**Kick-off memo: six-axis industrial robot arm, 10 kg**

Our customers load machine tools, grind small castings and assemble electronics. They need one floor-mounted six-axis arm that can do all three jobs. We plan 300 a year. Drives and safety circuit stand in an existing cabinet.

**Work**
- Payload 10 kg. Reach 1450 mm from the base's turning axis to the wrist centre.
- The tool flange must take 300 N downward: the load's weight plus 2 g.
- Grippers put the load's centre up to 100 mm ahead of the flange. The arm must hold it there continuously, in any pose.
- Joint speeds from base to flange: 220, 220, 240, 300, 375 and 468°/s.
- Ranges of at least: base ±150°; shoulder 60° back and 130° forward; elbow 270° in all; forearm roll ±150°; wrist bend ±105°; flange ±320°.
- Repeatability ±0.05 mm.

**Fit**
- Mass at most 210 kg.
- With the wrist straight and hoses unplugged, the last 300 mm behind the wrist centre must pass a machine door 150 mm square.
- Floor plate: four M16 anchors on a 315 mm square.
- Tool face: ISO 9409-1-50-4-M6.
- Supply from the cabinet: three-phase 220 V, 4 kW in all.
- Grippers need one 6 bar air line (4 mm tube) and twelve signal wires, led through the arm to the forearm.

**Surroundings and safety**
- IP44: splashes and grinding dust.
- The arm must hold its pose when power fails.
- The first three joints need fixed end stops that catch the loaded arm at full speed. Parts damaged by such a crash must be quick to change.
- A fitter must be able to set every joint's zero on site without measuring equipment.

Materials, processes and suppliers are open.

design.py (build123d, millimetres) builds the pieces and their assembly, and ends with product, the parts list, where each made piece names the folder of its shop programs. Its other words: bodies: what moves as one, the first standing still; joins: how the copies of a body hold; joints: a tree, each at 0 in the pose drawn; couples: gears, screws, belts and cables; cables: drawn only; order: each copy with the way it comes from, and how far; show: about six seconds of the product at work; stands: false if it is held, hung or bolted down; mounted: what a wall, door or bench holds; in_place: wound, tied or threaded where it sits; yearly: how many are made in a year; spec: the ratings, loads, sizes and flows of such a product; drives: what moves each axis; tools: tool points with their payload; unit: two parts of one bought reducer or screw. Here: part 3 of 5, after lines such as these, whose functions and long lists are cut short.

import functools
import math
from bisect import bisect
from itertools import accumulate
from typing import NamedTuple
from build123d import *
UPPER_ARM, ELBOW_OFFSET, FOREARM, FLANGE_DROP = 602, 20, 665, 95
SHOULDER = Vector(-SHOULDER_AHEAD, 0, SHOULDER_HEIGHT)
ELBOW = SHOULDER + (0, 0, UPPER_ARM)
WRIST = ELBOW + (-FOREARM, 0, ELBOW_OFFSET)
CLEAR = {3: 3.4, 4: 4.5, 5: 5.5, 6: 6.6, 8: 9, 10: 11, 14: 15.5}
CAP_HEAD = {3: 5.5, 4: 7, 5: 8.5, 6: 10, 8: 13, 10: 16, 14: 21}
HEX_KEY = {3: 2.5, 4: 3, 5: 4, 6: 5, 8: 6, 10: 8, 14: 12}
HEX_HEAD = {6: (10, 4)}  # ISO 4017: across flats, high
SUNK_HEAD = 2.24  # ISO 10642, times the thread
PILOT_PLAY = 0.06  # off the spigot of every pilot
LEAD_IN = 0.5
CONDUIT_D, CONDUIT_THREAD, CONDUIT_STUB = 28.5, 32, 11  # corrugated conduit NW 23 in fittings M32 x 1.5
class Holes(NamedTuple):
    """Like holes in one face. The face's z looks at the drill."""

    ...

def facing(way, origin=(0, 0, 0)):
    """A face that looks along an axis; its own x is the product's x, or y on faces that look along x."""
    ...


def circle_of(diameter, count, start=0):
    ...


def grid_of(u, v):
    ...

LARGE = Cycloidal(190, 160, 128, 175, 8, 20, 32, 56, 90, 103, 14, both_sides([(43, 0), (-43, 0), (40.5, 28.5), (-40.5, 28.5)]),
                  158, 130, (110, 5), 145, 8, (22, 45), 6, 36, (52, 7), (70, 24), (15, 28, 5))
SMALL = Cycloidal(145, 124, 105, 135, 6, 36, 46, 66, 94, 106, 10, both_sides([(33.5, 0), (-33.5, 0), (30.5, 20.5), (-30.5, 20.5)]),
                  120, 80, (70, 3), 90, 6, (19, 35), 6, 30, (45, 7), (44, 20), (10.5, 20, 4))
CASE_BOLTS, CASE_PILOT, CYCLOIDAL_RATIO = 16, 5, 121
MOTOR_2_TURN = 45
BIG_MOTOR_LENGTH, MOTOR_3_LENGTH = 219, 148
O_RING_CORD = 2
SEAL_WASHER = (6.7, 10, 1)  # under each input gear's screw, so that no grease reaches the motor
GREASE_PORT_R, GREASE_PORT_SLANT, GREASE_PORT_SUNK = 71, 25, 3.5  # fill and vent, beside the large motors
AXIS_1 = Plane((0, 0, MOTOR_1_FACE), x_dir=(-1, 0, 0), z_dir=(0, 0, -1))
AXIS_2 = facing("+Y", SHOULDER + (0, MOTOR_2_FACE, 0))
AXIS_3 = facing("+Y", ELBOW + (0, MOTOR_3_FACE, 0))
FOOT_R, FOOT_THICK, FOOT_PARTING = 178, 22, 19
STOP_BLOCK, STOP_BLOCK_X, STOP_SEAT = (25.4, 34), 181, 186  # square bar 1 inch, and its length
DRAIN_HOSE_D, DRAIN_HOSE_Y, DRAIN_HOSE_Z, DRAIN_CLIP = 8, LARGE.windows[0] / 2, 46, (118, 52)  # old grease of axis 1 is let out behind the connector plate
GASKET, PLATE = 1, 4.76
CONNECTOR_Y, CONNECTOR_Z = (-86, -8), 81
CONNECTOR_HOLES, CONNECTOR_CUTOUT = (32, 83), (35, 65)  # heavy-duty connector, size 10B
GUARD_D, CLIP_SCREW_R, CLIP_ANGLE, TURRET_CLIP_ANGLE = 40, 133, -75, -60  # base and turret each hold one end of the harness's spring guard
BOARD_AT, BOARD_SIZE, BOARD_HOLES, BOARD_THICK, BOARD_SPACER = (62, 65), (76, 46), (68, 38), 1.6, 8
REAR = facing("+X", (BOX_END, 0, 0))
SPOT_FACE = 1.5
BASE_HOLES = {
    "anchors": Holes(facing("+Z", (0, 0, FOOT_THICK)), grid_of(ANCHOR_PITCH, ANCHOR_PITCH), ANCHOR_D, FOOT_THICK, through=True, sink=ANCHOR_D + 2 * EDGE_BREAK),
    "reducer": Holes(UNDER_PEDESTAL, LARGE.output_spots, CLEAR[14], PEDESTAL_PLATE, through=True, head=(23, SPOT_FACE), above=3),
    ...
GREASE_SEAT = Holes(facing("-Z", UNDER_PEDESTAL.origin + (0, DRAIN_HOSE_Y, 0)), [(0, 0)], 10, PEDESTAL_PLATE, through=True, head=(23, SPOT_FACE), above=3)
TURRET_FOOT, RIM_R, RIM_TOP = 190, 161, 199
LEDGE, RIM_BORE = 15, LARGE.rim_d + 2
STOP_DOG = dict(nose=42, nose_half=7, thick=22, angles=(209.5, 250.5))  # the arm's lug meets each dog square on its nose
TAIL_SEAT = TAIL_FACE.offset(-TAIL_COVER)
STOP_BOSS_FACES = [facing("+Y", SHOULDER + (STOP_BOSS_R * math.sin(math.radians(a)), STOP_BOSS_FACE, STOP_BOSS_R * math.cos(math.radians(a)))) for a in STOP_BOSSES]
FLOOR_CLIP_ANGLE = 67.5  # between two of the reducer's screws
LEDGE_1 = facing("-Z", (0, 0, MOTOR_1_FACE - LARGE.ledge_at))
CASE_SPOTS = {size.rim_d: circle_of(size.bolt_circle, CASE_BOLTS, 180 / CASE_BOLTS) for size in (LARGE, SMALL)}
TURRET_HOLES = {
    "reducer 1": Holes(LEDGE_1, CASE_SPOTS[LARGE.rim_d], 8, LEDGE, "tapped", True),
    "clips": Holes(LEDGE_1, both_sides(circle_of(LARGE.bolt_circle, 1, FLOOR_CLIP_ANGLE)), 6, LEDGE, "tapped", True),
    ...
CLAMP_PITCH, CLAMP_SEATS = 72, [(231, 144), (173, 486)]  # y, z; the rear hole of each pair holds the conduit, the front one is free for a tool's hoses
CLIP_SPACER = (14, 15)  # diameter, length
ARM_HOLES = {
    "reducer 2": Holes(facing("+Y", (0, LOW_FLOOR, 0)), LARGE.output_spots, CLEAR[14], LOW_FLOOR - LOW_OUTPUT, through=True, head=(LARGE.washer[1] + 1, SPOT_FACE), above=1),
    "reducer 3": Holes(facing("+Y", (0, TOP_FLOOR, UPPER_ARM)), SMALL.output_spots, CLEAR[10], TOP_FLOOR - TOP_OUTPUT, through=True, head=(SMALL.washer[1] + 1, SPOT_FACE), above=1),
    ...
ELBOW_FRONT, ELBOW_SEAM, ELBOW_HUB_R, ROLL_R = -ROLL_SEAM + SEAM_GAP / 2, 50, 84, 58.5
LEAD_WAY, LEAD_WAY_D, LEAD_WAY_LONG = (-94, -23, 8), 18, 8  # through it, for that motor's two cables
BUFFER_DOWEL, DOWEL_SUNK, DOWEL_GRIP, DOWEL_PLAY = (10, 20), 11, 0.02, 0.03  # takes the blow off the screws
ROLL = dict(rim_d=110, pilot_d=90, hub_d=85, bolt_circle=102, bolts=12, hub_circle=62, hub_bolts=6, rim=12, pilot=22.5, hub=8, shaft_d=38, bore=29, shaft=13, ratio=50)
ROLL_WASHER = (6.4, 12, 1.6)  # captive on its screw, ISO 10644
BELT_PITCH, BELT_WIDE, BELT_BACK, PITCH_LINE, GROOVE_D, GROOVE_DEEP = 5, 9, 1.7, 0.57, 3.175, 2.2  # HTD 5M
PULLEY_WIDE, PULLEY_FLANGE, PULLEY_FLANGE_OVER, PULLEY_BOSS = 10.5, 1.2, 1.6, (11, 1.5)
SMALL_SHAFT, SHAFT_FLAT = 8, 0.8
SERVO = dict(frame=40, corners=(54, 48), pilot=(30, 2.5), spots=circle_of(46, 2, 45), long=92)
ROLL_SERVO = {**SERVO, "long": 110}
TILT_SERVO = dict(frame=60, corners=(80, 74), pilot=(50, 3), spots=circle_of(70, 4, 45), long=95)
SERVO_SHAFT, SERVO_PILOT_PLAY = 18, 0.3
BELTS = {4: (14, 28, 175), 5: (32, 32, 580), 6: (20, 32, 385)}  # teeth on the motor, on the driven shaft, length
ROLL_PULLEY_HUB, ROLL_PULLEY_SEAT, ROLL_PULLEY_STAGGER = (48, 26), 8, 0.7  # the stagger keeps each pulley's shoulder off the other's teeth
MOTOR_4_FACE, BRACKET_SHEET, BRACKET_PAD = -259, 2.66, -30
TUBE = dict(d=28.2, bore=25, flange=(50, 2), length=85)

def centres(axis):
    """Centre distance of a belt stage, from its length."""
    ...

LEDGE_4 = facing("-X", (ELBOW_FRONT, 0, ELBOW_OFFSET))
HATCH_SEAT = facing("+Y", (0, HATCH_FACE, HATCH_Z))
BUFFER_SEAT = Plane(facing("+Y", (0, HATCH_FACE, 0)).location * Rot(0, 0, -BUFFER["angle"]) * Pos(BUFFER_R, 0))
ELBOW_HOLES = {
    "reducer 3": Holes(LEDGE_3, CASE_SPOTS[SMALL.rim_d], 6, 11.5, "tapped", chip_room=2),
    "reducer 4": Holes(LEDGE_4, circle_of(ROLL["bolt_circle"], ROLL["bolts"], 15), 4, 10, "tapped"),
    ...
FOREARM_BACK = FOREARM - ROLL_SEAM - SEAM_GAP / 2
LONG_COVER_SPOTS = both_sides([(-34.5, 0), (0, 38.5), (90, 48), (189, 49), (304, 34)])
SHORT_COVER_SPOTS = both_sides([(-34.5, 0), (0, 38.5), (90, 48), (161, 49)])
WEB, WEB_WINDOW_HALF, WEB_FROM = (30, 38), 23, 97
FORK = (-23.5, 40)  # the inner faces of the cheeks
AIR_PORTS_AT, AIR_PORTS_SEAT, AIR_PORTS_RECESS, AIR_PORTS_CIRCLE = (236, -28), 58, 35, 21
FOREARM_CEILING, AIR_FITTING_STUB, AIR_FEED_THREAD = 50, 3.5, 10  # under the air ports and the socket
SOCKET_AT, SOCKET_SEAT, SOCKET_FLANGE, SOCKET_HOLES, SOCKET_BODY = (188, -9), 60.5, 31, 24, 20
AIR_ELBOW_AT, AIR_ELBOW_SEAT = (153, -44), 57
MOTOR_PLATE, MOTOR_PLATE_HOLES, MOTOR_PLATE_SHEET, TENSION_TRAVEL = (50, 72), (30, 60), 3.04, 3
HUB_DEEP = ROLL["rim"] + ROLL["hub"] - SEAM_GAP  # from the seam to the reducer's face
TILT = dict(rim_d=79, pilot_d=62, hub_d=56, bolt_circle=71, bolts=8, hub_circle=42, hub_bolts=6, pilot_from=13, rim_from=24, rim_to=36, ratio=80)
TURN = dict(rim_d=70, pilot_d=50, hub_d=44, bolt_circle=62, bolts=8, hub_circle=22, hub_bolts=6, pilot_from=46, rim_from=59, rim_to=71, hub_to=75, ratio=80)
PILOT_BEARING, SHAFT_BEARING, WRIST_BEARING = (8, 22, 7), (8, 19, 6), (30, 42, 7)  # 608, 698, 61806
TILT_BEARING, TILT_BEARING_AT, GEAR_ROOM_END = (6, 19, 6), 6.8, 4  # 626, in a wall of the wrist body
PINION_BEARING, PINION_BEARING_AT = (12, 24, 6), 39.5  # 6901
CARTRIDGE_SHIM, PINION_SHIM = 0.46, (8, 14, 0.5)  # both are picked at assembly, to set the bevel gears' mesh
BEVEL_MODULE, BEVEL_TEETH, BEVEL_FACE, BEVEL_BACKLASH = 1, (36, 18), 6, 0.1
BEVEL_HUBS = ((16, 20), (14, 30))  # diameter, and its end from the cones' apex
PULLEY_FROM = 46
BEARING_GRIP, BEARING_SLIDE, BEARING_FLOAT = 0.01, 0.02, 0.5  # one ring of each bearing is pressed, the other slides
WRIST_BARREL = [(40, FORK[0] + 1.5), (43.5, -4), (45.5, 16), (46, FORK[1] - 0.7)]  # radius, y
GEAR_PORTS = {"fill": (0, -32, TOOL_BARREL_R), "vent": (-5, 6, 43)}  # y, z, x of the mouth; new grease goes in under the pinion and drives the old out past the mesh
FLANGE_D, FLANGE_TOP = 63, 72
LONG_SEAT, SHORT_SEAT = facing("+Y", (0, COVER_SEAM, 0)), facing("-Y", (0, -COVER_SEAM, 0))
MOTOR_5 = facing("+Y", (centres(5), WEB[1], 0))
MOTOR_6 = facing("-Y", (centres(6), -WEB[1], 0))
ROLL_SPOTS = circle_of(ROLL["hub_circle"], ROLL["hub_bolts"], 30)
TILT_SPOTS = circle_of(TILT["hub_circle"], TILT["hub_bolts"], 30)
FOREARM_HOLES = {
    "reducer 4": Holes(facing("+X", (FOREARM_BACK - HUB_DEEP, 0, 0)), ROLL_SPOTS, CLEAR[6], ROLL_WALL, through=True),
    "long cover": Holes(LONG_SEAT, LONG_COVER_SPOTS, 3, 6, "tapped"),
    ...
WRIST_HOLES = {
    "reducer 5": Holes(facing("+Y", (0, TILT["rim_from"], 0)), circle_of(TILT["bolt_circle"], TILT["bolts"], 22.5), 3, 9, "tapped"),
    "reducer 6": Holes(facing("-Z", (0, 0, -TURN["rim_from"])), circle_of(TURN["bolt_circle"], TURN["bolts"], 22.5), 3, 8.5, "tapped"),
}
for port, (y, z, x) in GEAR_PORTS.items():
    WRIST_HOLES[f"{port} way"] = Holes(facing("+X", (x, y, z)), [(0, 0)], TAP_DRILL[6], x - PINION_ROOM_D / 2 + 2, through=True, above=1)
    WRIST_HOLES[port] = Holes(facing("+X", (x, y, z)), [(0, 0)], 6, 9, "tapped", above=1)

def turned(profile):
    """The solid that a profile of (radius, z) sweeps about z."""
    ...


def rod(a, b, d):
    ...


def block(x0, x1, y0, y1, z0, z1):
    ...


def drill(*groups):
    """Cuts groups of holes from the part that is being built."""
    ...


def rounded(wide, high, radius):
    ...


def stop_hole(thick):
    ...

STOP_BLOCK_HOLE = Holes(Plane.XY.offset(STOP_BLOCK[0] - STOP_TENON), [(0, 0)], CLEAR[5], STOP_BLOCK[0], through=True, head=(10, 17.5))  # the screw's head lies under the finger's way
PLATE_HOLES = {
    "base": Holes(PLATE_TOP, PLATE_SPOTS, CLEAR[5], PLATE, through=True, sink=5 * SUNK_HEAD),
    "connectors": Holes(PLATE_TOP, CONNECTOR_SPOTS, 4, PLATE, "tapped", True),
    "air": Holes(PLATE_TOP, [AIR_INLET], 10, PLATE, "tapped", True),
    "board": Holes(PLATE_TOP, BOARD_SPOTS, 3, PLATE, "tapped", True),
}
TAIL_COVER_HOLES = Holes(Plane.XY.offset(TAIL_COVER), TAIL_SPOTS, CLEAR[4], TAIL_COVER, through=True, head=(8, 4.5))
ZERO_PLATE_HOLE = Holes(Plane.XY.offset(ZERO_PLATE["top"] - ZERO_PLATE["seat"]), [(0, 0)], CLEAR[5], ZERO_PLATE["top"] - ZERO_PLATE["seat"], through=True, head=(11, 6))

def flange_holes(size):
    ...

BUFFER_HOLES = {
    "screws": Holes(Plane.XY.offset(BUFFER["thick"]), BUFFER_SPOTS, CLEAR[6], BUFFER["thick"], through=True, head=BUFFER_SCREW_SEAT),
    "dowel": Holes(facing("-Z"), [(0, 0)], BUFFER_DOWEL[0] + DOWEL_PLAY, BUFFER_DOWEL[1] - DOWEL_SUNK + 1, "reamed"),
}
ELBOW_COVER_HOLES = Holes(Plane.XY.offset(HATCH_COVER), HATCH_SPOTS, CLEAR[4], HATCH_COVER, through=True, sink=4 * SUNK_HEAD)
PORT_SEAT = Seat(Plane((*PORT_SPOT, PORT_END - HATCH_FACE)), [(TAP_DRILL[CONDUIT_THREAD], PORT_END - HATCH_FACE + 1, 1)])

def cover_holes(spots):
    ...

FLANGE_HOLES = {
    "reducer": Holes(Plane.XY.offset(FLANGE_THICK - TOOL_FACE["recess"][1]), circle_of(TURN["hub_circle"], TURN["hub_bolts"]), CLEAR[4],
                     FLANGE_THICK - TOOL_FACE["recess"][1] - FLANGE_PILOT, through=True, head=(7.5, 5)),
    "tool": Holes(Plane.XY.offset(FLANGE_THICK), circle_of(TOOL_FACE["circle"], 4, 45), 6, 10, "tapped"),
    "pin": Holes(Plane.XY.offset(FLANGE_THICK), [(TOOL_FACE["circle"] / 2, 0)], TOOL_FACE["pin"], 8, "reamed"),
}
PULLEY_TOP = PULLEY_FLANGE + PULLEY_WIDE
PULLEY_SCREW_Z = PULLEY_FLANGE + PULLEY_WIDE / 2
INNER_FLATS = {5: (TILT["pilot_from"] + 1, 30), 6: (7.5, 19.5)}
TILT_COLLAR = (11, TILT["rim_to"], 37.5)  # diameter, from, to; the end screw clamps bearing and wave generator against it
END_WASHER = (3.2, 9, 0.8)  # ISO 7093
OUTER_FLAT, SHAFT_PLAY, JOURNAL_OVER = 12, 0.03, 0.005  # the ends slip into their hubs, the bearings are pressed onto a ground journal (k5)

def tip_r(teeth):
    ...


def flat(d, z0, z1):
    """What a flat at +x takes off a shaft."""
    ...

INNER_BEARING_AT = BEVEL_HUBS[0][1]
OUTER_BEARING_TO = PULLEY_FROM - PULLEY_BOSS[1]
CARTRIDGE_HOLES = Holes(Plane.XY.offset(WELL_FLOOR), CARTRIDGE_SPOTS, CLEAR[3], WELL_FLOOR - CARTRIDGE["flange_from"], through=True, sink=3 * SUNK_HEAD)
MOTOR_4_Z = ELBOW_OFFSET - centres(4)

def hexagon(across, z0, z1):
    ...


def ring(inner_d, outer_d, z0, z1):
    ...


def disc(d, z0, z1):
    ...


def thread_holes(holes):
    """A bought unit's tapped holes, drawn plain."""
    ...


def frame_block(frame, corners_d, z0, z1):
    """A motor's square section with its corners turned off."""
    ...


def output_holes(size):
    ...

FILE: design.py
def make_cycloidal_case(size):
    start, pilot, bore_r = size.rim_from - CASE_PILOT, (size.pilot_d - PILOT_PLAY) / 2, size.output_d / 2
    groove = size.pilot_d / 2 - 0.75 * O_RING_CORD
    with BuildPart() as case:
        add(turned([(bore_r, start), (pilot, start), (pilot, start + 0.9), (groove, start + 0.9), (groove, start + 3.7), (pilot, start + 3.7), (pilot, size.rim_from),
                    (size.rim_d / 2, size.rim_from), (size.rim_d / 2, size.rim_to), (pilot, size.rim_to), (pilot, size.case_to), (bore_r, size.case_to),
                    (bore_r, size.case_to - 8), (bore_r + 5, size.case_to - 8), (bore_r + 5, size.rim_from + 4), (bore_r, size.rim_from + 4)]))
        drill(Holes(Plane.XY.offset(size.rim_to), CASE_SPOTS[size.rim_d], CLEAR[size.bolt], size.rim_to - size.rim_from, through=True))
    return case.part


def face_ring_bore(size):
    return size.output_d - 9


def make_cycloidal_output(size):
    r, start, top, groove = (size.output_d - PILOT_PLAY) / 2, size.rim_from - 3, size.output_at, face_ring_bore(size) / 2
    with BuildPart() as output:
        add(turned([(size.sleeve_d / 2 + 1, start), (r, start), (r, size.rim_from + 4.03), (r + 5, size.rim_from + 4.03), (r + 5, size.case_to - 8.03), (r, size.case_to - 8.03),
                    (r, top - LEAD_IN), (r - LEAD_IN, top), (groove + 2.6, top), (groove + 2.6, top - 1.5), (groove - 0.2, top - 1.5), (groove - 0.2, top), (9, top), (9, top - 7.95),
                    (size.shaft[0] / 2 + 0.05, top - 7.95), (size.shaft[0] / 2 + 0.05, size.shaft[1] + 10), (size.sleeve_d / 2 + 1, size.shaft[1] + 10)]))
        add(thread_holes(output_holes(size)), mode=Mode.SUBTRACT)
        add([Pos(spot) * disc(size.windows[1], top - 6, top) for spot in circle_of(size.windows[0], 2, 90)], mode=Mode.SUBTRACT)
    return output.part


def motor_key(size, z1):
    return block(size.shaft[0] / 2 - 3.5, size.shaft[0] / 2 + 2.5, -size.key / 2, size.key / 2, 8, z1)


def make_input_gear(size):
    (d, long), end = size.shaft, size.output_at - 8
    with BuildPart() as gear:
        add(turned([(d / 2, 8), (size.sleeve_d / 2, 8), (size.sleeve_d / 2, long + 8), (d / 2, long + 9), (d / 2, end), (CLEAR[6] / 2, end), (CLEAR[6] / 2, long), (d / 2, long)]))
        add(motor_key(size, long), mode=Mode.SUBTRACT)
        with PolarLocations(d / 2, 12):
            add(block(-3, 1, -1.2, 1.2, end - 14, end), mode=Mode.SUBTRACT)
    return gear.part


def make_lip_seal(shaft_d, outer_d, wide):
    """Its open side, toward the grease, looks up."""
    r = shaft_d / 2
    return turned([(r + 1, 0), (outer_d / 2, 0), (outer_d / 2, wide), (outer_d / 2 - 1.5, wide), (outer_d / 2 - 1.5, 1.5), (r + 2, 1.5), (r + 2, wide - 1), (r, wide - 1), (r, wide - 3), (r + 1, 1.5)])


def make_washer(bore_d, outer_d, thick):
    return ring(bore_d, outer_d, 0, thick)


def make_o_ring(bore_d):
    return Solid.make_torus((bore_d + O_RING_CORD) / 2, O_RING_CORD / 2)


def rotor_room(shaft_d, rotor_d, long, out):
    return turned([(0, 20 - long), (rotor_d / 2 + 0.5, 20 - long), (rotor_d / 2 + 0.5, -10), (shaft_d / 2 + 0.03, -10), (shaft_d / 2 + 0.03, out), (0, out)])


def rotor(shaft_d, rotor_d, long, out):
    return turned([(0, 20.03 - long), (rotor_d / 2, 20.03 - long), (rotor_d / 2, -10.03), (shaft_d / 2, -10.03), (shaft_d / 2, out - LEAD_IN), (shaft_d / 2 - LEAD_IN, out), (0, out)])


def motor_flange_thick(size):
    return 12 if size is LARGE else 8


def shaft_end_hole(size):
    return Holes(Plane.XY.offset(size.shaft[1]), [(0, 0)], 6, 16, "tapped")


def make_big_rotor(size, long):
    with BuildPart() as part:
        add(rotor(size.shaft[0], size.frame / 2, long - 30, size.shaft[1]))
        add(motor_key(size, size.shaft[1] - 3))
        add(thread_holes(shaft_end_hole(size)), mode=Mode.SUBTRACT)
    return part.part


def finish_big_motor(size, long):
    """Pilot, screw holes with their driver ways, and the rotor's room."""
    spots, thick = circle_of(size.motor_circle, 4, 45), motor_flange_thick(size)
    add(disc(size.motor_pilot[0] - PILOT_PLAY, 0, size.motor_pilot[1]))
    add([Pos(spot) * disc(CLEAR[size.motor_bolt], -long, 0) for spot in spots], mode=Mode.SUBTRACT)
    add(rotor_room(size.shaft[0], size.frame / 2, long - 30, size.motor_pilot[1]), mode=Mode.SUBTRACT)
    with PolarLocations(size.motor_circle / 2, 4, 45):
        half = CAP_HEAD[size.motor_bolt] / 2 + 1.5
        add(block(-half, 30, -half - 2, half + 2, -long + (60 if size is LARGE else 0), -thick), mode=Mode.SUBTRACT)


POWER_SOCKET = dict(motor_1=(82, -116), motor_2=(86, -108))  # out from the axis, behind the face
POWER_PLUG, PLUG_NOSE = dict(d=27, elbow=66, nut=40), (20, 8)
ENCODER_SOCKET = dict(motor_1=(56, -208), motor_2=(84, -203))


def make_motor_1():
    long, (out, at) = BIG_MOTOR_LENGTH, POWER_SOCKET["motor_1"]
    with BuildPart() as case:
        add([frame_block(LARGE.frame, 166, -12, 0), frame_block(120, 160, -190, -12), disc(102, -204, -190), disc(80, -long, -204)])
        with PolarLocations(60, 4):
            add([block(-2.5, 1, y - 1.5, y + 1.5, -190, -14) for y in (-38, -31, -24, 24, 31, 38)], mode=Mode.SUBTRACT)
        with PolarLocations(40, 30, 6):
            add(block(-1, 1, -1.2, 1.2, -long, -207), mode=Mode.SUBTRACT)
        add([Pos(spot) * disc(9, -196, -190) for spot in circle_of(112, 4, 30)])
        add(disc(6, -long, 1 - long), mode=Mode.SUBTRACT)
        add([block(58, out, -19, 19, at - 19, at + 19), block(36, ENCODER_SOCKET["motor_1"][0], -13, 13, -long + 2, -198)])
        add(rod((out, 0, at), (out - PLUG_NOSE[1], 0, at), PLUG_NOSE[0]), mode=Mode.SUBTRACT)
        finish_big_motor(LARGE, long)
    return case.part


def make_motor_2():
    long, (out, at), (reach, height) = BIG_MOTOR_LENGTH, POWER_SOCKET["motor_2"], ENCODER_SOCKET["motor_2"]
    with BuildPart() as case:
        add([frame_block(LARGE.frame, 166, -173, 0), disc(104, -177, -173), disc(80, -long, -177)])
        fillet(case.edges().group_by(Axis.Z)[0], 7)
        add([block(62, out, -19, 19, at - 19, at + 19), block(30, 64, -16, 16, -long + 1, -186), rod((62, 0, height), (reach, 0, height), 23)])
        add(rod((out, 0, at), (out - PLUG_NOSE[1], 0, at), PLUG_NOSE[0]), mode=Mode.SUBTRACT)
        finish_big_motor(LARGE, long)
    return case.part


def plug_nose():
    d, long = PLUG_NOSE
    return [(0, -long), (d / 2 - LEAD_IN, -long), (d / 2, LEAD_IN - long), (d / 2, 0)]


def make_power_plug():
    """An angled plug: it stands on z = 0 and its cable leaves toward +x."""
    d, elbow, nut = POWER_PLUG.values()
    with BuildPart() as plug:
        add(turned([*plug_nose(), (d / 2, 0), (d / 2, 6), (17, 6), (17, 22), (d / 2, 22), (d / 2, 28), (16, 28), (16, 42), (12, 45), (12, elbow), (0, elbow)]))
        add([rod((0, 0, elbow), (nut - 14, 0, elbow), 21), facing("+X", (0, 0, elbow)) * hexagon(26, nut - 16, nut)])
        add(Pos(0, 0, elbow) * Solid.make_sphere(12.5, angle1=-90, angle2=90))
    return plug.part


def make_straight_plug():
    return turned([*plug_nose(), (16, 0), (16, 14), (13, 16), (13, 26), (8, 32), (0, 32)])


MOTOR_3_SOCKETS = ((50, -92), (50, -134))


def make_motor_3():
    long, frame = MOTOR_3_LENGTH, SMALL.frame
    with BuildPart() as case:
        add([frame_block(frame, 108, -8, 0), frame_block(frame - 2, 104, -132, -8), disc(75, -long, -132)])
        fillet(case.edges().group_by(Axis.Z)[0], 6)
        add([block(-frame / 2 - 1, -30, -19, 19, -128, -84), *(block(25, out, -15, 15, z - 12, z + 12) for out, z in MOTOR_3_SOCKETS)])
        finish_big_motor(SMALL, long)
    return case.part


SERVO_PLUG, SERVO_PLUG_OUT = 14, 8


def servo_holes(servo):
    return Holes(Plane.XY, servo["spots"], 4, 7, "tapped")


def servo_plugs(servo):
    """Where the power and the encoder plug sit behind the face."""
    return 44 - servo["long"], 18 - servo["long"]


def make_servo(servo):
    frame, (flange_d, body_d), (pilot_d, pilot), long, half = servo["frame"], servo["corners"], servo["pilot"], servo["long"], SERVO_PLUG / 2
    with BuildPart() as case:
        add([frame_block(frame, flange_d, -8, 0), frame_block(frame, body_d, -long, -8), disc(pilot_d, 0, pilot)])
        add([block(frame / 2 - 2, frame / 2 + SERVO_PLUG_OUT, -half, half, z - half, z + half) for z in servo_plugs(servo)])
        add([rotor_room(SMALL_SHAFT, frame / 2 - 2, long, pilot), *thread_holes(servo_holes(servo))], mode=Mode.SUBTRACT)
    return case.part


def make_servo_rotor(servo):
    with BuildPart() as part:
        add(rotor(SMALL_SHAFT, servo["frame"] / 2 - 2, servo["long"], SERVO_SHAFT))
        add(flat(SMALL_SHAFT, 5, SERVO_SHAFT), mode=Mode.SUBTRACT)
    return part.part


def strain_wave_case(size, start, rim_from, rim_to, neck_d, bolt, head=()):
    """The rigid ring of a strain-wave reducer, with a room for its output's collar."""
    pilot, neck, collar = (size["pilot_d"] - PILOT_PLAY) / 2, neck_d / 2 + 0.03, size["hub_d"] / 2 - 5
    with BuildPart() as case:
        add(turned([(neck, start), (pilot - LEAD_IN, start), (pilot, start + LEAD_IN), (pilot, rim_from), (size["rim_d"] / 2, rim_from), (size["rim_d"] / 2, rim_to),
                    (collar, rim_to), (collar, rim_to - 3), (collar + 3, rim_to - 3), (collar + 3, start + 3), (neck, start + 3)]))
        drill(Holes(Plane.XY.offset(rim_to), circle_of(size["bolt_circle"], size["bolts"], 180 / size["bolts"]), CLEAR[bolt], rim_to - rim_from, through=True, head=head))
    return case.part


def strain_wave_output(size, start, rim_to, top, bore_profile, holes):
    hub, collar = (size["hub_d"] - PILOT_PLAY) / 2, size["hub_d"] / 2 - 5.03
    with BuildPart() as output:
        add(turned([(collar + 3, start + 3.03), (collar + 3, rim_to - 3.03), (collar, rim_to - 3.03), (collar, rim_to + 0.3), (hub, rim_to + 0.3), (hub, top), *bore_profile]))
        add(thread_holes(holes), mode=Mode.SUBTRACT)
    return output.part


ROLL_TOP, ROLL_BACK = ROLL["rim"] + ROLL["hub"], -ROLL["pilot"] - ROLL["shaft"] + 2
ROLL_HUB_HOLES = Holes(Plane.XY.offset(ROLL_TOP), ROLL_SPOTS, 6, 14, "tapped")
TILT_HUB_HOLES = Holes(Plane.XY.offset(FORK[1]), TILT_SPOTS, 4, 9, "tapped")
TURN_HUB_HOLES = Holes(Plane.XY.offset(TURN["hub_to"]), FLANGE_HOLES["reducer"].spots, 4, 9, "tapped")
TURN_SHAFT_END = 62
TURN_PORT = Holes(TURN_HUB_HOLES.face, [(0, 0)], 10, TURN["hub_to"] - TURN_SHAFT_END, "tapped")  # an anvil reaches the input shaft's end through it
PILOT_BEARING_AT = OUTER_BEARING_TO - PILOT_BEARING[2]
TURN_HEAD = (6, 3.5)


def make_roll_case():
    return strain_wave_case(ROLL, -ROLL["pilot"], 0, ROLL["rim"], ROLL["shaft_d"], 4)


def make_roll_output():
    bore_r, wave = ROLL["bore"] / 2, ROLL["shaft_d"] / 2 + 4.05
    return strain_wave_output(ROLL, -ROLL["pilot"], ROLL["rim"], ROLL_TOP, [(bore_r, ROLL_TOP), (bore_r, 6.05), (wave, 6.05), (wave, 3.03 - ROLL["pilot"])], ROLL_HUB_HOLES)


def make_roll_input():
    r, back = ROLL["shaft_d"] / 2, 3.03 - ROLL["pilot"]
    with BuildPart() as shaft:
        add(turned([(ROLL["bore"] / 2, ROLL_BACK), (r, ROLL_BACK), (r, back), (r + 4, back), (r + 4, 6), (ROLL["bore"] / 2, 6)]))
        add(flat(ROLL["shaft_d"], ROLL_BACK, ROLL_BACK + ROLL_PULLEY_SEAT), mode=Mode.SUBTRACT)
    return shaft.part


def make_tilt_case():
    return strain_wave_case(TILT, TILT["pilot_from"], TILT["rim_from"], TILT["rim_to"], 16, 3)


def make_tilt_output():
    seat, back = (PILOT_BEARING[1] + BEARING_SLIDE) / 2, TILT["pilot_from"] + 3.03
    bore_profile = [(seat, FORK[1]), (seat, PILOT_BEARING_AT - BEARING_FLOAT), (9.5, PILOT_BEARING_AT - BEARING_FLOAT), (9.5, 36.05), (10.05, 36.05), (10.05, back)]
    return strain_wave_output(TILT, TILT["pilot_from"], TILT["rim_to"], FORK[1], bore_profile, TILT_HUB_HOLES)


def make_tilt_input():
    start, hub, r = TILT["pilot_from"], TILT_BEARING_AT + TILT_BEARING[2], SMALL_SHAFT / 2
    with BuildPart() as wave:
        add(turned([(r, hub), (5, hub), (5, start + 0.5), (8, start + 0.5), (8, start + 3.03), (10, start + 3.03), (10, TILT_COLLAR[1]), (r, TILT_COLLAR[1])]))
        add(flat(SMALL_SHAFT, start + 3, INNER_FLATS[5][1] - 1) & disc(SMALL_SHAFT + 1, start, TILT_COLLAR[1]))
    return wave.part


def make_turn_case():
    return strain_wave_case(TURN, TURN["pilot_from"], TURN["rim_from"], TURN["rim_to"], 14, 3, TURN_HEAD)


def make_turn_output():
    back, port, floor = TURN["pilot_from"] + 3.03, TURN_PORT.d / 2, TURN_SHAFT_END + 0.05
    bore_profile = [(port, TURN["hub_to"]), (port, floor), (8.05, floor), (8.05, back)]
    return strain_wave_output(TURN, TURN["pilot_from"], TURN["rim_to"], TURN["hub_to"], bore_profile, TURN_HUB_HOLES)


def make_turn_input():
    back, hub_end = TURN["pilot_from"] + 3.03, BEVEL_HUBS[1][1] + PINION_SHIM[2]
    journal, shoulder = (PINION_BEARING[0] + JOURNAL_OVER) / 2, PINION_BEARING_AT + PINION_BEARING[2]
    with BuildPart() as wave:
        add(turned([(0, 14), (SMALL_SHAFT / 2, 14), (SMALL_SHAFT / 2, hub_end), (journal - LEAD_IN, hub_end), (journal, hub_end + LEAD_IN),
                    (journal, shoulder), (7, shoulder), (7, back), (8, back), (8, TURN_SHAFT_END), (0, TURN_SHAFT_END)]))
        add(flat(SMALL_SHAFT, 14, hub_end - 1), mode=Mode.SUBTRACT)
    return wave.part


def bevel_screw(which):
    hub_d, end = BEVEL_HUBS[which]
    return Holes(facing("+X", (hub_d / 2, 0, end - 4)), [(0, 0)], 3, (hub_d - SMALL_SHAFT) / 2 + 0.5, "tapped")


def make_bevel(which):
    """A stock straight bevel gear about z, with its cone's apex at the origin; the wheel has a tooth at +x, the pinion a gap."""
    m, teeth, mate, (hub_d, end) = BEVEL_MODULE, BEVEL_TEETH[which], BEVEL_TEETH[1 - which], BEVEL_HUBS[which]
    cone, r, back = math.atan2(teeth, mate), m * teeth / 2, m * mate / 2
    toe, virtual, pressure = 1 - BEVEL_FACE / math.hypot(r, back), r / math.cos(cone), math.radians(20)
    involute = lambda angle: math.tan(angle) - angle
    on_back_cone = lambda h, side=0: Vector(r + h * math.cos(cone), side, back - h * math.sin(cone))
    flank = []
    for h in (-1.5, -0.6, 0, 0.5, 0.95):
        radius = virtual + h * m
        half = (math.pi * m - BEVEL_BACKLASH) / 4 / virtual + involute(pressure) - involute(math.acos(min(virtual * math.cos(pressure) / radius, 1)))
        flank.append((radius * math.cos(half) - virtual, radius * math.sin(half)))
    heel = [on_back_cone(h, side) for h, side in [*flank, *((h, -side) for h, side in flank[::-1])]]
    tooth = Solid.make_loft([Wire.make_polygon([p * f for p in heel]) for f in (toe + 0.005, 0.995)], ruled=True)
    root, rim = on_back_cone(-1.25 * m), on_back_cone(-min(4 * m, (r - hub_d / 2) / math.cos(cone)))
    with BuildPart() as gear:
        add(turned([(SMALL_SHAFT / 2, root.Z * toe), (root.X * toe, root.Z * toe), (root.X, root.Z), (rim.X, rim.Z), *([(hub_d / 2, rim.Z)] if not which else []),
                    (hub_d / 2, end - 0.5), (5.5, end - 0.5), (5.5, end), (SMALL_SHAFT / 2, end)]))
        with PolarLocations(0, teeth, which * 180 / teeth):
            add(tooth)
        add(thread_holes(bevel_screw(which)), mode=Mode.SUBTRACT)
    return gear.part


def make_belt(axis):
    """About the driven pulley, with the motor's at +x; drawn without its teeth."""
    small, large, _ = BELTS[axis]

    def loop(over):
        a, b, span = tip_r(large) + over, tip_r(small) + over, centres(axis)
        s = (a - b) / span
        c = math.sqrt(1 - s * s)
        with BuildSketch() as outline:
            with BuildLine():
                ThreePointArc((a * s, a * c), (-a, 0), (a * s, -a * c))
                Line((a * s, -a * c), (span + b * s, -b * c))
                ThreePointArc((span + b * s, -b * c), (span + b, 0), (span + b * s, b * c))
                Line((span + b * s, b * c), (a * s, a * c))
            make_face()
        return outline.sketch

    with BuildPart() as belt:
        extrude(loop(BELT_BACK), BELT_WIDE / 2, both=True)
        extrude(loop(0), BELT_WIDE / 2, both=True, mode=Mode.SUBTRACT)
    return belt.part


def make_bearing_ring(size, outer):
    bore_d, outer_d, wide = size
    split_d = bore_d + 0.32 * (outer_d - bore_d)
    race, seat, c = (split_d / 2 + 0.03, outer_d / 2, -0.3) if outer else (split_d / 2, bore_d / 2, 0.3)
    return turned([(race, 0), (seat + c, 0), (seat, 0.3), (seat, wide - 0.3), (seat + c, wide), (race, wide)])


HOUSING_HIGH, HOOD_END, INSERT_BACK = 28, 70, 16
CODE_PINS, CODE_PIN = (27, 57), (4, 10)  # two of the insert's four screws, on the left for power and on the right for signals


def code_pins(side, play=0):
    return [Pos(u, v, HOUSING_HIGH) * disc(CODE_PIN[0] + play, 0, CODE_PIN[1] + play) for u, v in grid_of(*CODE_PINS) if u * side > 0]


def make_connector_housing(side):
    with BuildPart() as housing:
        extrude(rounded(43, 93, 3), 4)
        extrude(rounded(40, 73, 4), HOUSING_HIGH)
        extrude(rounded(33, 60, 3), -INSERT_BACK)
        add(code_pins(side))
        for way in (1, -1):
            lever = [(9, 8), (14, 5), (24, 7), (34, 17), (49, 17), (56, 23), (54, 27), (47, 22), (33, 25), (27, 38), (19, 41), (16, 35), (21, 32), (19, 26), (10, 22)]
            for x in (-23, 21.6):
                with BuildSketch(Plane.YZ.offset(x)):
                    Polygon(*[(way * y, z) for y, z in lever][::way], align=None)
                extrude(amount=1.4)
            with BuildSketch(Plane.YZ):
                Polygon(*[(way * y, z) for y, z in [(46, 17), (49, 17), (56, 23), (54, 27), (47, 22)]][::way], align=None)
            extrude(amount=22, both=True)
            add(rod((-24, way * 15, 13), (24, way * 15, 13), 8))
        drill(Holes(Plane.XY.offset(4), grid_of(*CONNECTOR_HOLES), CLEAR[4], 4, through=True))
    return housing.part


def make_connector_hood(side):
    with BuildPart() as hood:
        extrude(Plane.XY.offset(HOUSING_HIGH) * rounded(43, 73, 4), 15)
        extrude(Plane.XY.offset(HOUSING_HIGH + 15) * rounded(41, 69, 4), HOOD_END - HOUSING_HIGH - 15)
        fillet(hood.edges().group_by(Axis.Z)[-1], 3)
        add([disc(24, HOOD_END, HOOD_END + 41), hexagon(26, HOOD_END + 12, HOOD_END + 17), hexagon(26, HOOD_END + 24, HOOD_END + 35)])
        fillet(hood.edges().group_by(Axis.Z)[-1], 3)
        add([rod((-24, y, HOUSING_HIGH + 3), (24, y, HOUSING_HIGH + 3), 5) for y in (-16.5, 16.5)])
        add([disc(15, HOOD_END + 20, HOOD_END + 41), *code_pins(side, 0.4)], mode=Mode.SUBTRACT)
    return hood.part


def make_air_inlet():
    with BuildPart() as fitting:
        add([hexagon(20, 0, 16), disc(19, 16, 20), disc(10, -8, 0), disc(6, -16, -8)])
        add([disc(13, 6, 20), disc(4, -16, 6)], mode=Mode.SUBTRACT)
    return fitting.part


def make_air_fitting():
    with BuildPart() as fitting:
        add([hexagon(8, 0, 7), disc(7.6, 7, 10), disc(5, -AIR_FITTING_STUB, 0)])
        add([disc(4, 3, 10), hexagon(2.5, -AIR_FITTING_STUB, 3)], mode=Mode.SUBTRACT)
    return fitting.part


AIR_FEED_STUB, AIR_TAIL = AIR_PORTS_SEAT - FOREARM_CEILING, 11


def make_air_feed():
    """A bulkhead union. The tube is drawn up through the port and pushed into the lower collet, which passes the thread's core and turns on the tube."""
    with BuildPart() as fitting:
        add([disc(11.5, 0, 1.5), hexagon(8, 1.5, 7), disc(7.6, 7, 10), disc(AIR_FEED_THREAD, -AIR_FEED_STUB, 0), disc(7.6, -AIR_TAIL, -AIR_FEED_STUB)])
        add([disc(4, 3, 10), disc(2.5, 0, 3), disc(4, -AIR_TAIL, 0)], mode=Mode.SUBTRACT)
    return fitting.part


GREASE_FITTING_HIGH = 18


def make_grease_fitting():
    with BuildPart() as fitting:
        add([hexagon(14, 0, 12), disc(13.5, 12, GREASE_FITTING_HIGH), disc(10, -8, 0)])
        add([disc(DRAIN_HOSE_D, 4, GREASE_FITTING_HIGH), hexagon(6, -8, 4)], mode=Mode.SUBTRACT)
    return fitting.part


def make_hose_cap():
    with BuildPart() as cap:
        add(disc(LOOM_CLIP_D, -10, 12))
        add(disc(DRAIN_HOSE_D, -10, 6), mode=Mode.SUBTRACT)
    return cap.part


def make_air_elbow():
    with BuildPart() as fitting:
        add([hexagon(8, 0, 3.5), disc(5, -4, 0), disc(7, 3.5, 14), rod((2, 0, 12), (-14, 0, 12), 9)])
        add([disc(2.5, -4, 12), rod((0, 0, 12), (-14, 0, 12), 4)], mode=Mode.SUBTRACT)
    return fitting.part


SOCKET_THICK, SOCKET_BELOW = 2.5, 11


def make_signal_socket():
    with BuildPart() as socket:
        extrude(rounded(SOCKET_FLANGE, SOCKET_FLANGE, 3), SOCKET_THICK)
        add([disc(24, SOCKET_THICK, 5), disc(26, 5, 10), disc(SOCKET_BODY, -SOCKET_BELOW, 0)])
        add(disc(18, 3, 10), mode=Mode.SUBTRACT)
        drill(Holes(Plane.XY.offset(SOCKET_THICK), grid_of(SOCKET_HOLES, SOCKET_HOLES), CLEAR[3], SOCKET_THICK, through=True))
    return socket.part


CLIP_THICK, FLOOR_CLIP_D, LOOM_CLIP_D = 2, 20, 14
# The wrist's plugs lie in the rubber insert of one clip, which grips their fixed halves; each passes through the cable tube beside the other strands
M12_PLUG, M8_PLUG, AIR_UNION = (16, 76), (10, 64), (9, 44)  # diameter, and length when mated
PLUG_CLIP_D, PLUG_FRONT, PLUG_CIRCLES = 46, 26, {M12_PLUG: 21, M8_PLUG: 33, AIR_UNION: 33}
WRIST_PLUGS = {"tool": M12_PLUG, "encoder 5": M8_PLUG, "power 5": M12_PLUG, "encoder 6": M8_PLUG, "power 6": M12_PLUG, "air": AIR_UNION}
PLUG_SPOTS = {strand: circle_of(PLUG_CIRCLES[size], len(WRIST_PLUGS))[k] for k, (strand, size) in enumerate(WRIST_PLUGS.items())}


def clip_centre(d):
    """Where a clip's cable lies from its screw: x and z."""
    return -d / 2 - 10, d / 2 + CLIP_THICK + 1


def in_ring(d):
    """The place of what a clip holds, with z along it."""
    x, z = clip_centre(d)
    return facing("-Y", (x, 0, z)).location


def make_clip(d):
    x, z = clip_centre(d)
    with BuildPart() as clip:
        add([rod((x, -7, z), (x, 7, z), d + 2 * CLIP_THICK), block(x, 0, -7, 7, 1, 1 + CLIP_THICK), disc(14, 0, 1 + CLIP_THICK)])
        add([rod((x, -7, z), (x, 7, z), d), disc(CLEAR[6], 0, 5)], mode=Mode.SUBTRACT)
    return clip.part


def make_clip_spacer():
    return ring(CLEAR[6], CLIP_SPACER[0], 0, CLIP_SPACER[1])


def make_clip_insert():
    with BuildPart() as insert:
        with BuildSketch():
            Circle(PLUG_CLIP_D / 2)
            for strand, (d, _) in WRIST_PLUGS.items():
                with Locations(PLUG_SPOTS[strand]):
                    Circle(d / 2 - 0.15, mode=Mode.SUBTRACT)
        extrude(amount=7, both=True)
    return insert.part


def make_wrist_plug(d, long):
    """Socket and plug, mated, from z = 0 up."""
    side = [(0, 0), (3.5, 0), (d / 2, 10), (d / 2, long / 2 - 0.3), (d / 2 - 0.3, long / 2)]
    return turned([*side, *((r, long - z) for r, z in side[-2::-1])])


def make_air_union():
    return ring(4, AIR_UNION[0], 0, AIR_UNION[1])


FITTING_FLOOR, FITTING_HIGH = 6, 35


def make_conduit_fitting():
    """Its claws lock in the conduit's corrugations."""
    with BuildPart() as fitting:
        add([disc(CONDUIT_THREAD, -CONDUIT_STUB, 0), disc(35.5, 0, FITTING_HIGH), hexagon(36, FITTING_HIGH - 8, FITTING_HIGH)])
        add([disc(25, -CONDUIT_STUB, FITTING_FLOOR), disc(CONDUIT_D, FITTING_FLOOR, FITTING_HIGH)], mode=Mode.SUBTRACT)
    return fitting.part


GROMMET_WAYS = {6: -3.5, 5: 4}  # a cable's diameter, and its height over the middle


def make_grommet():
    r = LEAD_WAY_D / 2
    with BuildPart() as grommet:
        add(turned([(0, -2), (r + 2.5, -2), (r + 2.5, 0), (r + 0.5, 0), (r + 0.5, LEAD_WAY_LONG - 1), (r - 0.5, LEAD_WAY_LONG), (0, LEAD_WAY_LONG)]))
        add([Pos(0, up) * disc(d, -2, LEAD_WAY_LONG) for d, up in GROMMET_WAYS.items()], mode=Mode.SUBTRACT)
    return grommet.part


def make_dowel():
    r, long = BUFFER_DOWEL[0] / 2, BUFFER_DOWEL[1]
    return turned([(0, 0), (r - LEAD_IN, 0), (r, 2), (r, long - 2), (r - LEAD_IN, long), (0, long)])


def make_earth_lug():
    with BuildPart() as lug:
        add([disc(12, 0, 1), block(-2, 2, 6.5, 7.5, 0, 2), block(-3, 3, 0, 7, 0, 1), rod((0, 7, 4.5), (0, 18, 4.5), 6.4)])
        add(disc(6.4, 0, 1), mode=Mode.SUBTRACT)
    return lug.part


def make_board_spacer():
    with BuildPart() as spacer:
        add([hexagon(5.5, 0, BOARD_SPACER), disc(3, -4, 0)])
        add(disc(3, 2, BOARD_SPACER), mode=Mode.SUBTRACT)
    return spacer.part


def make_hex_screw(m, long):
    across, high = HEX_HEAD[m]
    with BuildPart() as screw:
        add([hexagon(across, 0, high), turned([(0, -long), (m / 2 - 0.6, -long), (m / 2, 0.6 - long), (m / 2, 0), (0, 0)])])
    return screw.part

def make_screw(standard, m, long):
    if standard == "ISO4017":
        return make_hex_screw(m, long)
    with BuildPart() as screw:
        if standard == "ISO4762":
            top, key = m, HEX_KEY[m]
            add(turned([(0, -long), (m / 2 - 0.3, -long), (m / 2, 0.3 - long), (m / 2, 0), (CAP_HEAD[m] / 2, 0), (CAP_HEAD[m] / 2, 0.9 * m), (CAP_HEAD[m] / 2 - m / 10, m), (0, m)]))
        elif standard == "ISO7380":
            top, key = 0.55 * m, HEX_KEY[m - 1] if m > 3 else 2
            add(turned([(0, -long), (m / 2, -long), (m / 2, 0), (0.95 * m, 0), (0.95 * m, 0.1 * m), (0.75 * m, 0.37 * m), (0.42 * m, top), (0, top)]))
        elif standard == "ISO10642":
            top, key = 0, HEX_KEY[m - 1] if m > 3 else 2
            add(turned([(0, -long), (m / 2, -long), (m / 2, m * (1 - SUNK_HEAD) / 2), (m * SUNK_HEAD / 2, 0), (0, 0)]))
        else:
            top, key = 0, m / 2
            add(turned([(0, -long), (0.35 * m, -long), (m / 2, 0.15 * m - long), (m / 2, 0), (0, 0)]))
        add(hexagon(key, top - 0.45 * m, top), mode=Mode.SUBTRACT)
    return screw.part


# ================================================================ Where everything sits
AT_ARM, AT_ELBOW, AT_WRIST = Pos(SHOULDER), Pos(ELBOW), Pos(WRIST)
FLIP = Rot(180, 0, 0)
AT_1, AT_2, AT_3 = AXIS_1.location, AXIS_2.location, AXIS_3.location
AT_MOTOR_2, AT_MOTOR_3 = AT_2 * Rot(0, 0, MOTOR_2_TURN), AT_3 * Rot(0, 0, 90)
AT_SEAL_WASHERS = [at * Pos(0, 0, size.output_at - 8) for at, size in ((AT_1, LARGE), (AT_2, LARGE), (AT_3, SMALL))]
AT_PLATE = REAR.offset(GASKET).location
AT_CONNECTORS = [AT_PLATE * Pos(y, CONNECTOR_Z, PLATE) for y in CONNECTOR_Y]
AT_BOARD = AT_PLATE * Pos(*BOARD_AT, -BOARD_SPACER) * FLIP
AT_ZERO_PLATE = TURRET_HOLES["zero plate"].face.location
AT_STOP_BLOCK = Pos(STOP_BLOCK_X, 0, STOP_SEAT)
AT_STOP_DOGS = [face.location * Rot(0, 0, angle) for face, angle in zip(STOP_BOSS_FACES, STOP_DOG["angles"])]
AT_GREASE_FITTING = GREASE_SEAT.face.offset(-SPOT_FACE).location
AT_HOSE_CLIP = Pos(*DRAIN_CLIP, FOOT_THICK - 1) * Rot(0, 0, 90)
AT_POWER_PLUGS = [at * facing("+X", (out, 0, z)).location * Rot(0, 0, 90) for at, (out, z) in zip((AT_1, AT_MOTOR_2), POWER_SOCKET.values())]
AT_SPACERS = [AT_ARM * facing("+Y", (CLAMP_PITCH / 2, y, z)).location for y, z in CLAMP_SEATS]
AT_CLIPS = [TURRET_HOLES["far pad"].face.location * Rot(0, 0, -90), *(at * Pos(0, 0, CLIP_SPACER[1]) for at in AT_SPACERS)]
AT_FLOOR_CLIPS = [Pos(*circle_of(LARGE.bolt_circle, 1, side * FLOOR_CLIP_ANGLE)[0], LEDGE_1.origin.Z + LEDGE) * Rot(0, 0, -90 * side) for side in (1, -1)]
AT_BASE_CLIP = BASE_HOLES["clip"].face.location * Pos(BASE_HOLES["clip"].spots[0]) * Rot(0, 0, CLIP_ANGLE)
AT_TURRET_CLIP = Rot(0, 0, TURRET_CLIP_ANGLE) * Pos(CLIP_SCREW_R, 0, TURRET_FOOT) * FLIP
AT_PLUG_CLIP = AT_ELBOW * ELBOW_HOLES["clip"].face.location * Rot(0, 0, 90)
AT_LOOM_CLIP = AT_WRIST * FOREARM_HOLES["clip"].face.location * Rot(0, 0, -90)
AT_INSERT = AT_PLUG_CLIP * in_ring(PLUG_CLIP_D)
AT_WRIST_PLUGS = {strand: AT_INSERT * Pos(*spot, -PLUG_FRONT) for strand, spot in PLUG_SPOTS.items()}
AT_BUFFER = AT_ELBOW * BUFFER_SEAT.location
AT_HOSE_CAP = AT_HOSE_CLIP * in_ring(LOOM_CLIP_D)
AT_GROMMET = AT_ELBOW * facing("+X", LEAD_WAY).location
AT_EARTHS = {
    "base": BASE_HOLES["earth"].face.location * Pos(*BASE_HOLES["earth"].spots[0], -1) * Rot(0, 0, 180),
    "turret": Pos(*TURRET_HOLES["earth"].spots[0], LEDGE_1.origin.Z + LEDGE) * Rot(0, 0, -90),
    "elbow": AT_ELBOW * ELBOW_HOLES["earth"].face.location * Rot(0, 0, 110),
    "forearm": AT_WRIST * FOREARM_HOLES["earth"].face.location * Rot(0, 0, -90),
    "upper arm": AT_ARM * ARM_HOLES["earth"].face.offset(-1).location,
}
AT_BOND = AT_EARTHS["elbow"] * Pos(0, 0, 1) * Rot(0, 0, 125)  # the forearm's earth wire starts on the elbow's screw
AT_ELBOW_COVER = AT_ELBOW * HATCH_SEAT.location
AT_FITTINGS = [TURRET_HOLES["conduit"].face.location, AT_ELBOW_COVER * PORT_SEAT.face.location]
AT_4 = AT_ELBOW * LEDGE_4.location
AT_HOLLOW_PULLEY = AT_4 * Pos(0, 0, ROLL_BACK + ROLL_PULLEY_SEAT) * FLIP
BELT_4_FROM = ELBOW_FRONT - ROLL_BACK - ROLL_PULLEY_SEAT + ROLL_PULLEY_HUB[1]  # the front edge of the hollow pulley's teeth, along x from axis 3
AT_MOTOR_4 = AT_ELBOW * Plane((MOTOR_4_FACE, 0, MOTOR_4_Z), x_dir=(0, 0, 1), z_dir=(-1, 0, 0)).location
AT_BRACKET = AT_ELBOW * Plane((MOTOR_4_FACE - BRACKET_SHEET, 0, MOTOR_4_Z), x_dir=(0, -1, 0), z_dir=(1, 0, 0)).location
AT_PULLEY_4 = AT_MOTOR_4 * Pos(0, 0, MOTOR_4_FACE - BELT_4_FROM - PULLEY_TOP - ROLL_PULLEY_STAGGER)
AT_BELT_4 = AT_ELBOW * Plane((BELT_4_FROM + (PULLEY_WIDE + ROLL_PULLEY_STAGGER) / 2, 0, ELBOW_OFFSET), x_dir=(0, 0, -1), z_dir=(1, 0, 0)).location
AT_TUBE = AT_WRIST * facing("+X", (FOREARM_BACK - HUB_DEEP - TUBE["flange"][1], 0, 0)).location
AT_5, AT_6 = AT_WRIST * facing("+Y").location, AT_WRIST * facing("-Z").location
AT_PINION = AT_6 * Rot(0, 0, 90)
AT_BEVEL = AT_CARTRIDGE = AT_WRIST * facing("-Y").location
AT_MOTOR_5, AT_MOTOR_6 = AT_WRIST * MOTOR_5.location, AT_WRIST * MOTOR_6.location
AT_MOTOR_PULLEYS = [at * Pos(0, 0, PULLEY_FROM - PULLEY_FLANGE - WEB[1]) for at in (AT_MOTOR_5, AT_MOTOR_6)]
AT_DRIVEN_PULLEYS = [at * Pos(0, 0, PULLEY_FROM + PULLEY_TOP) * FLIP for at in (AT_5, AT_BEVEL)]
AT_SHAFT_BEARINGS = [AT_CARTRIDGE * Pos(0, 0, z) for z in (INNER_BEARING_AT, OUTER_BEARING_TO - SHAFT_BEARING[2])]
AT_WRIST_BEARING = AT_CARTRIDGE * Pos(0, 0, -WRIST_BARREL[0][1] - WRIST_BEARING[2])
AT_FLANGE = AT_6 * Pos(0, 0, FLANGE_TOP)
AT_LONG_COVER, AT_SHORT_COVER = AT_WRIST * LONG_SEAT.location, AT_WRIST * SHORT_SEAT.location
AT_SOCKET = AT_WRIST * FOREARM_HOLES["socket"].face.location
AT_AIR_FEED = AT_WRIST * Pos(*AIR_PORTS_AT, AIR_PORTS_SEAT)
AT_AIR_ELBOW = AT_WRIST * Pos(*AIR_ELBOW_AT, AIR_ELBOW_SEAT)


def on(holes, at=Pos(), lift=0):
    """The places of the screws in a group of holes, lifted by what lies on its face."""
    return [at * holes.face.location * Pos(*spot, lift - (holes.head[1] if holes.head else 0)) for spot in holes.spots]


def over(spots, at, z):
    return [at * Pos(*spot, z) for spot in spots]


def on_flat(at, z, shaft_d, long):
    """A set screw whose tip bears on the flat of a shaft along z."""
    return [at * facing("+X", (shaft_d / 2 - SHAFT_FLAT + long, 0, z)).location]


AT_ROLL_WASHERS = [place * FLIP for place in on(FOREARM_HOLES["reducer 4"], AT_WRIST, -FOREARM_HOLES["reducer 4"].deep)]
AT_END_WASHER = AT_5 * Pos(0, 0, TILT_BEARING_AT) * FLIP

# What each group of screws holds: its standard size, the body that carries it, and its places.
# All go in with medium thread-locker, which also seals grease plugs and through threads. Those of the reducers are class 12.9, or 10.9 with a hexagon head.
# Liquid sealant closes the covers' seats and the reducers' output faces round their screws. The bevel gears run in the wrist reducers' grease; the wrist's ball bearings are sealed (2RS).
FIXINGS = {
    "case 1": ("ISO4762 M8x50", "turret", over(CASE_SPOTS[LARGE.rim_d], AT_1, LARGE.rim_to)),
    "case 2": ("ISO4762 M8x50", "turret", over(CASE_SPOTS[LARGE.rim_d], AT_2, LARGE.rim_to)),
    "case 3": ("ISO4762 M6x40", "elbow", over(CASE_SPOTS[SMALL.rim_d], AT_3, SMALL.rim_to)),
    "output 1": ("ISO4762 M14x40", "base", on(BASE_HOLES["reducer"])),
    "output 2": ("ISO4762 M14x45", "upper arm", on(ARM_HOLES["reducer 2"], AT_ARM, LARGE.washer[2])),
    "output 3": ("ISO4762 M10x35", "upper arm", on(ARM_HOLES["reducer 3"], AT_ARM, SMALL.washer[2])),
    "motor 1": ("ISO4762 M8x25", "turret", on(flange_holes(LARGE)["motor"], AT_1, motor_flange_thick(LARGE))),
    "motor 2": ("ISO4762 M8x25", "turret", on(flange_holes(LARGE)["motor"], AT_MOTOR_2, motor_flange_thick(LARGE))),
    "motor 3": ("ISO4762 M6x20", "elbow", on(flange_holes(SMALL)["motor"], AT_3, motor_flange_thick(SMALL))),
    "gear 1": ("ISO4762 M6x60", "rotor 1", [AT_SEAL_WASHERS[0] * Pos(0, 0, SEAL_WASHER[2])]),
    "gear 2": ("ISO4762 M6x60", "rotor 2", [AT_SEAL_WASHERS[1] * Pos(0, 0, SEAL_WASHER[2])]),
    "gear 3": ("ISO4762 M6x75", "rotor 3", [AT_SEAL_WASHERS[2] * Pos(0, 0, SEAL_WASHER[2])]),
    **{f"{port} {k}": ("ISO4026 M6x6", "turret", on(flange_holes(LARGE)[port], at, -GREASE_PORT_SUNK)) for k, at in ((1, AT_1), (2, AT_MOTOR_2)) for port in ("fill", "vent")},
    "grease 2": ("ISO4026 M10x8", "upper arm", on(ARM_HOLES["grease 2"], AT_ARM) + on(ARM_HOLES["grease 3"], AT_ARM)),
    "grease 3": ("ISO4026 M10x8", "elbow", on(flange_holes(SMALL)["grease"], AT_3)),
    "plate": ("ISO10642 M5x16", "base", on(PLATE_HOLES["base"], AT_PLATE)),
    "connectors": ("ISO4762 M4x8", "base", on(PLATE_HOLES["connectors"], AT_PLATE, 4)),
    "board": ("ISO7380 M3x6", "base", over(grid_of(*BOARD_HOLES), AT_BOARD, BOARD_THICK)),
    "base clips": ("ISO4762 M6x12", "base", [at * Pos(0, 0, CLIP_THICK + 1) for at in (AT_BASE_CLIP, AT_HOSE_CLIP)]),
    "guard clip": ("ISO4762 M6x12", "turret", [AT_TURRET_CLIP * Pos(0, 0, CLIP_THICK + 1)]),
    "plug clip": ("ISO4762 M6x12", "elbow", [AT_PLUG_CLIP * Pos(0, 0, CLIP_THICK + 1)]),
    "loom clip": ("ISO4762 M6x10", "forearm", [AT_LOOM_CLIP * Pos(0, 0, CLIP_THICK + 1)]),
    "stop block": ("ISO4762 M5x16", "base", on(STOP_BLOCK_HOLE, AT_STOP_BLOCK)),
    "stop dogs": ("ISO4762 M10x25", "turret", [place for at in AT_STOP_DOGS for place in on(stop_hole(STOP_DOG["thick"]), at)]),
    **{f"{link} earth": ("ISO4762 M6x10", link, [at * Pos(0, 0, 1)]) for link, at in {**AT_EARTHS, "elbow": AT_BOND}.items()},
    "buffer": ("ISO4762 M6x20", "elbow", on(BUFFER_HOLES["screws"], AT_BUFFER)),
    "tail cover": ("ISO4762 M4x12", "turret", on(TAIL_COVER_HOLES, TAIL_SEAT.location)),
    "zero plate": ("ISO4762 M5x16", "turret", on(ZERO_PLATE_HOLE, AT_ZERO_PLATE)),
    "turret clip": ("ISO4762 M6x10", "turret", [AT_CLIPS[0] * Pos(0, 0, CLIP_THICK + 1)]),
    "floor clips": ("ISO4762 M6x12", "turret", [at * Pos(0, 0, CLIP_THICK + 1) for at in AT_FLOOR_CLIPS]),
    "arm clips": ("ISO4762 M6x30", "upper arm", [at * Pos(0, 0, CLIP_THICK + 1) for at in AT_CLIPS[1:]]),
    "case 4": ("ISO4762 M4x20", "elbow", on(ELBOW_HOLES["reducer 4"], AT_ELBOW, ROLL["rim"])),
    "output 4": ("ISO4017 M6x25", "forearm", [at * Pos(0, 0, ROLL_WASHER[2]) for at in AT_ROLL_WASHERS]),
    "motor 4": ("ISO7380 M4x8", "elbow", on(servo_holes(ROLL_SERVO), AT_MOTOR_4, BRACKET_SHEET)),
    "bracket": ("ISO4762 M5x12", "elbow", on(ELBOW_HOLES["bracket"], AT_ELBOW, BRACKET_SHEET)),
    "pulley 4": ("ISO4026 M4x5", "rotor 4", on_flat(AT_PULLEY_4, PULLEY_SCREW_Z, SMALL_SHAFT, 5)),
    "hollow pulley": ("ISO4026 M4x5", "wave 4", on_flat(AT_HOLLOW_PULLEY, ROLL_PULLEY_SEAT / 2, ROLL["shaft_d"], 5)),
    "elbow cover": ("ISO10642 M4x10", "elbow", on(ELBOW_COVER_HOLES, AT_ELBOW_COVER)),
    "case 5": ("ISO4762 M3x20", "wrist", on(WRIST_HOLES["reducer 5"], AT_WRIST, TILT["rim_to"] - TILT["rim_from"])),
    "gear room": ("ISO4026 M6x6", "wrist", [place for port in GEAR_PORTS for place in on(WRIST_HOLES[port], AT_WRIST, -1)]),
    "output 5": ("ISO10642 M4x12", "forearm", on(FOREARM_HOLES["reducer 5"], AT_WRIST)),
    "case 6": ("ISO4762 M3x16", "wrist", on(WRIST_HOLES["reducer 6"], AT_WRIST, TURN["rim_to"] - TURN["rim_from"] - TURN_HEAD[1])),
    "port 6": ("ISO4026 M10x8", "flange", on(TURN_PORT, AT_6, -1)),
    "output 6": ("ISO4762 M4x16", "flange", on(FLANGE_HOLES["reducer"], AT_FLANGE)),
    "cartridge": ("ISO10642 M3x10", "forearm", on(CARTRIDGE_HOLES, AT_CARTRIDGE)),
    "bevel wheel": ("ISO4026 M3x4", "bevel", on_flat(AT_BEVEL, BEVEL_HUBS[0][1] - 4, SMALL_SHAFT, 4)),
    "bevel pinion": ("ISO4026 M3x4", "wave 6", on_flat(AT_PINION, BEVEL_HUBS[1][1] - 4, SMALL_SHAFT, 4)),
    "motor 5": ("ISO7380 M4x8", "forearm", on(servo_holes(TILT_SERVO), AT_MOTOR_5, MOTOR_PLATE_SHEET)),
    "motor 6": ("ISO7380 M4x8", "forearm", on(servo_holes(SERVO), AT_MOTOR_6, MOTOR_PLATE_SHEET)),
    "plate 5": ("ISO7380 M4x10", "forearm", on(FOREARM_HOLES["plate 5"], AT_WRIST, MOTOR_PLATE_SHEET)),
    "plate 6": ("ISO7380 M4x10", "forearm", on(FOREARM_HOLES["plate 6"], AT_WRIST, MOTOR_PLATE_SHEET)),
    "pulley 5": ("ISO4026 M4x5", "rotor 5", on_flat(AT_MOTOR_PULLEYS[0], PULLEY_SCREW_Z, SMALL_SHAFT, 5)),
    "pulley 6": ("ISO4026 M4x5", "rotor 6", on_flat(AT_MOTOR_PULLEYS[1], PULLEY_SCREW_Z, SMALL_SHAFT, 5)),
    "tilt shaft": ("ISO7380 M3x8", "wave 5", [AT_END_WASHER * Pos(0, 0, END_WASHER[2])]),
    "tilt pulley": ("ISO4026 M4x5", "wave 5", on_flat(AT_DRIVEN_PULLEYS[0], PULLEY_SCREW_Z, SMALL_SHAFT, 5)),
    "bevel pulley": ("ISO4026 M4x5", "bevel", on_flat(AT_DRIVEN_PULLEYS[1], PULLEY_SCREW_Z, SMALL_SHAFT, 5)),
    "long cover": ("ISO4762 M3x8", "forearm", on(cover_holes(LONG_COVER_SPOTS), AT_LONG_COVER)),
    "short cover": ("ISO4762 M3x8", "forearm", on(cover_holes(SHORT_COVER_SPOTS), AT_SHORT_COVER)),
    "socket": ("ISO7380 M3x8", "forearm", on(FOREARM_HOLES["socket"], AT_WRIST, SOCKET_THICK)),
}
SCREW_KINDS = {"ISO4762": "Cap screw", "ISO4017": "Hexagon screw", "ISO7380": "Button screw", "ISO10642": "Sunk screw", "ISO4026": "Set screw"}


def screw_name(size):
    return f"{SCREW_KINDS[size.split()[0]]} {size.split()[1]}"


def screws(size):
    """All copies of one size of screw."""
    m, long = size.split()[1][1:].split("x")
    screw = make_screw(size.split()[0], int(m), int(long))
    return [place * screw for name, _, places in FIXINGS.values() if name == size for place in places]
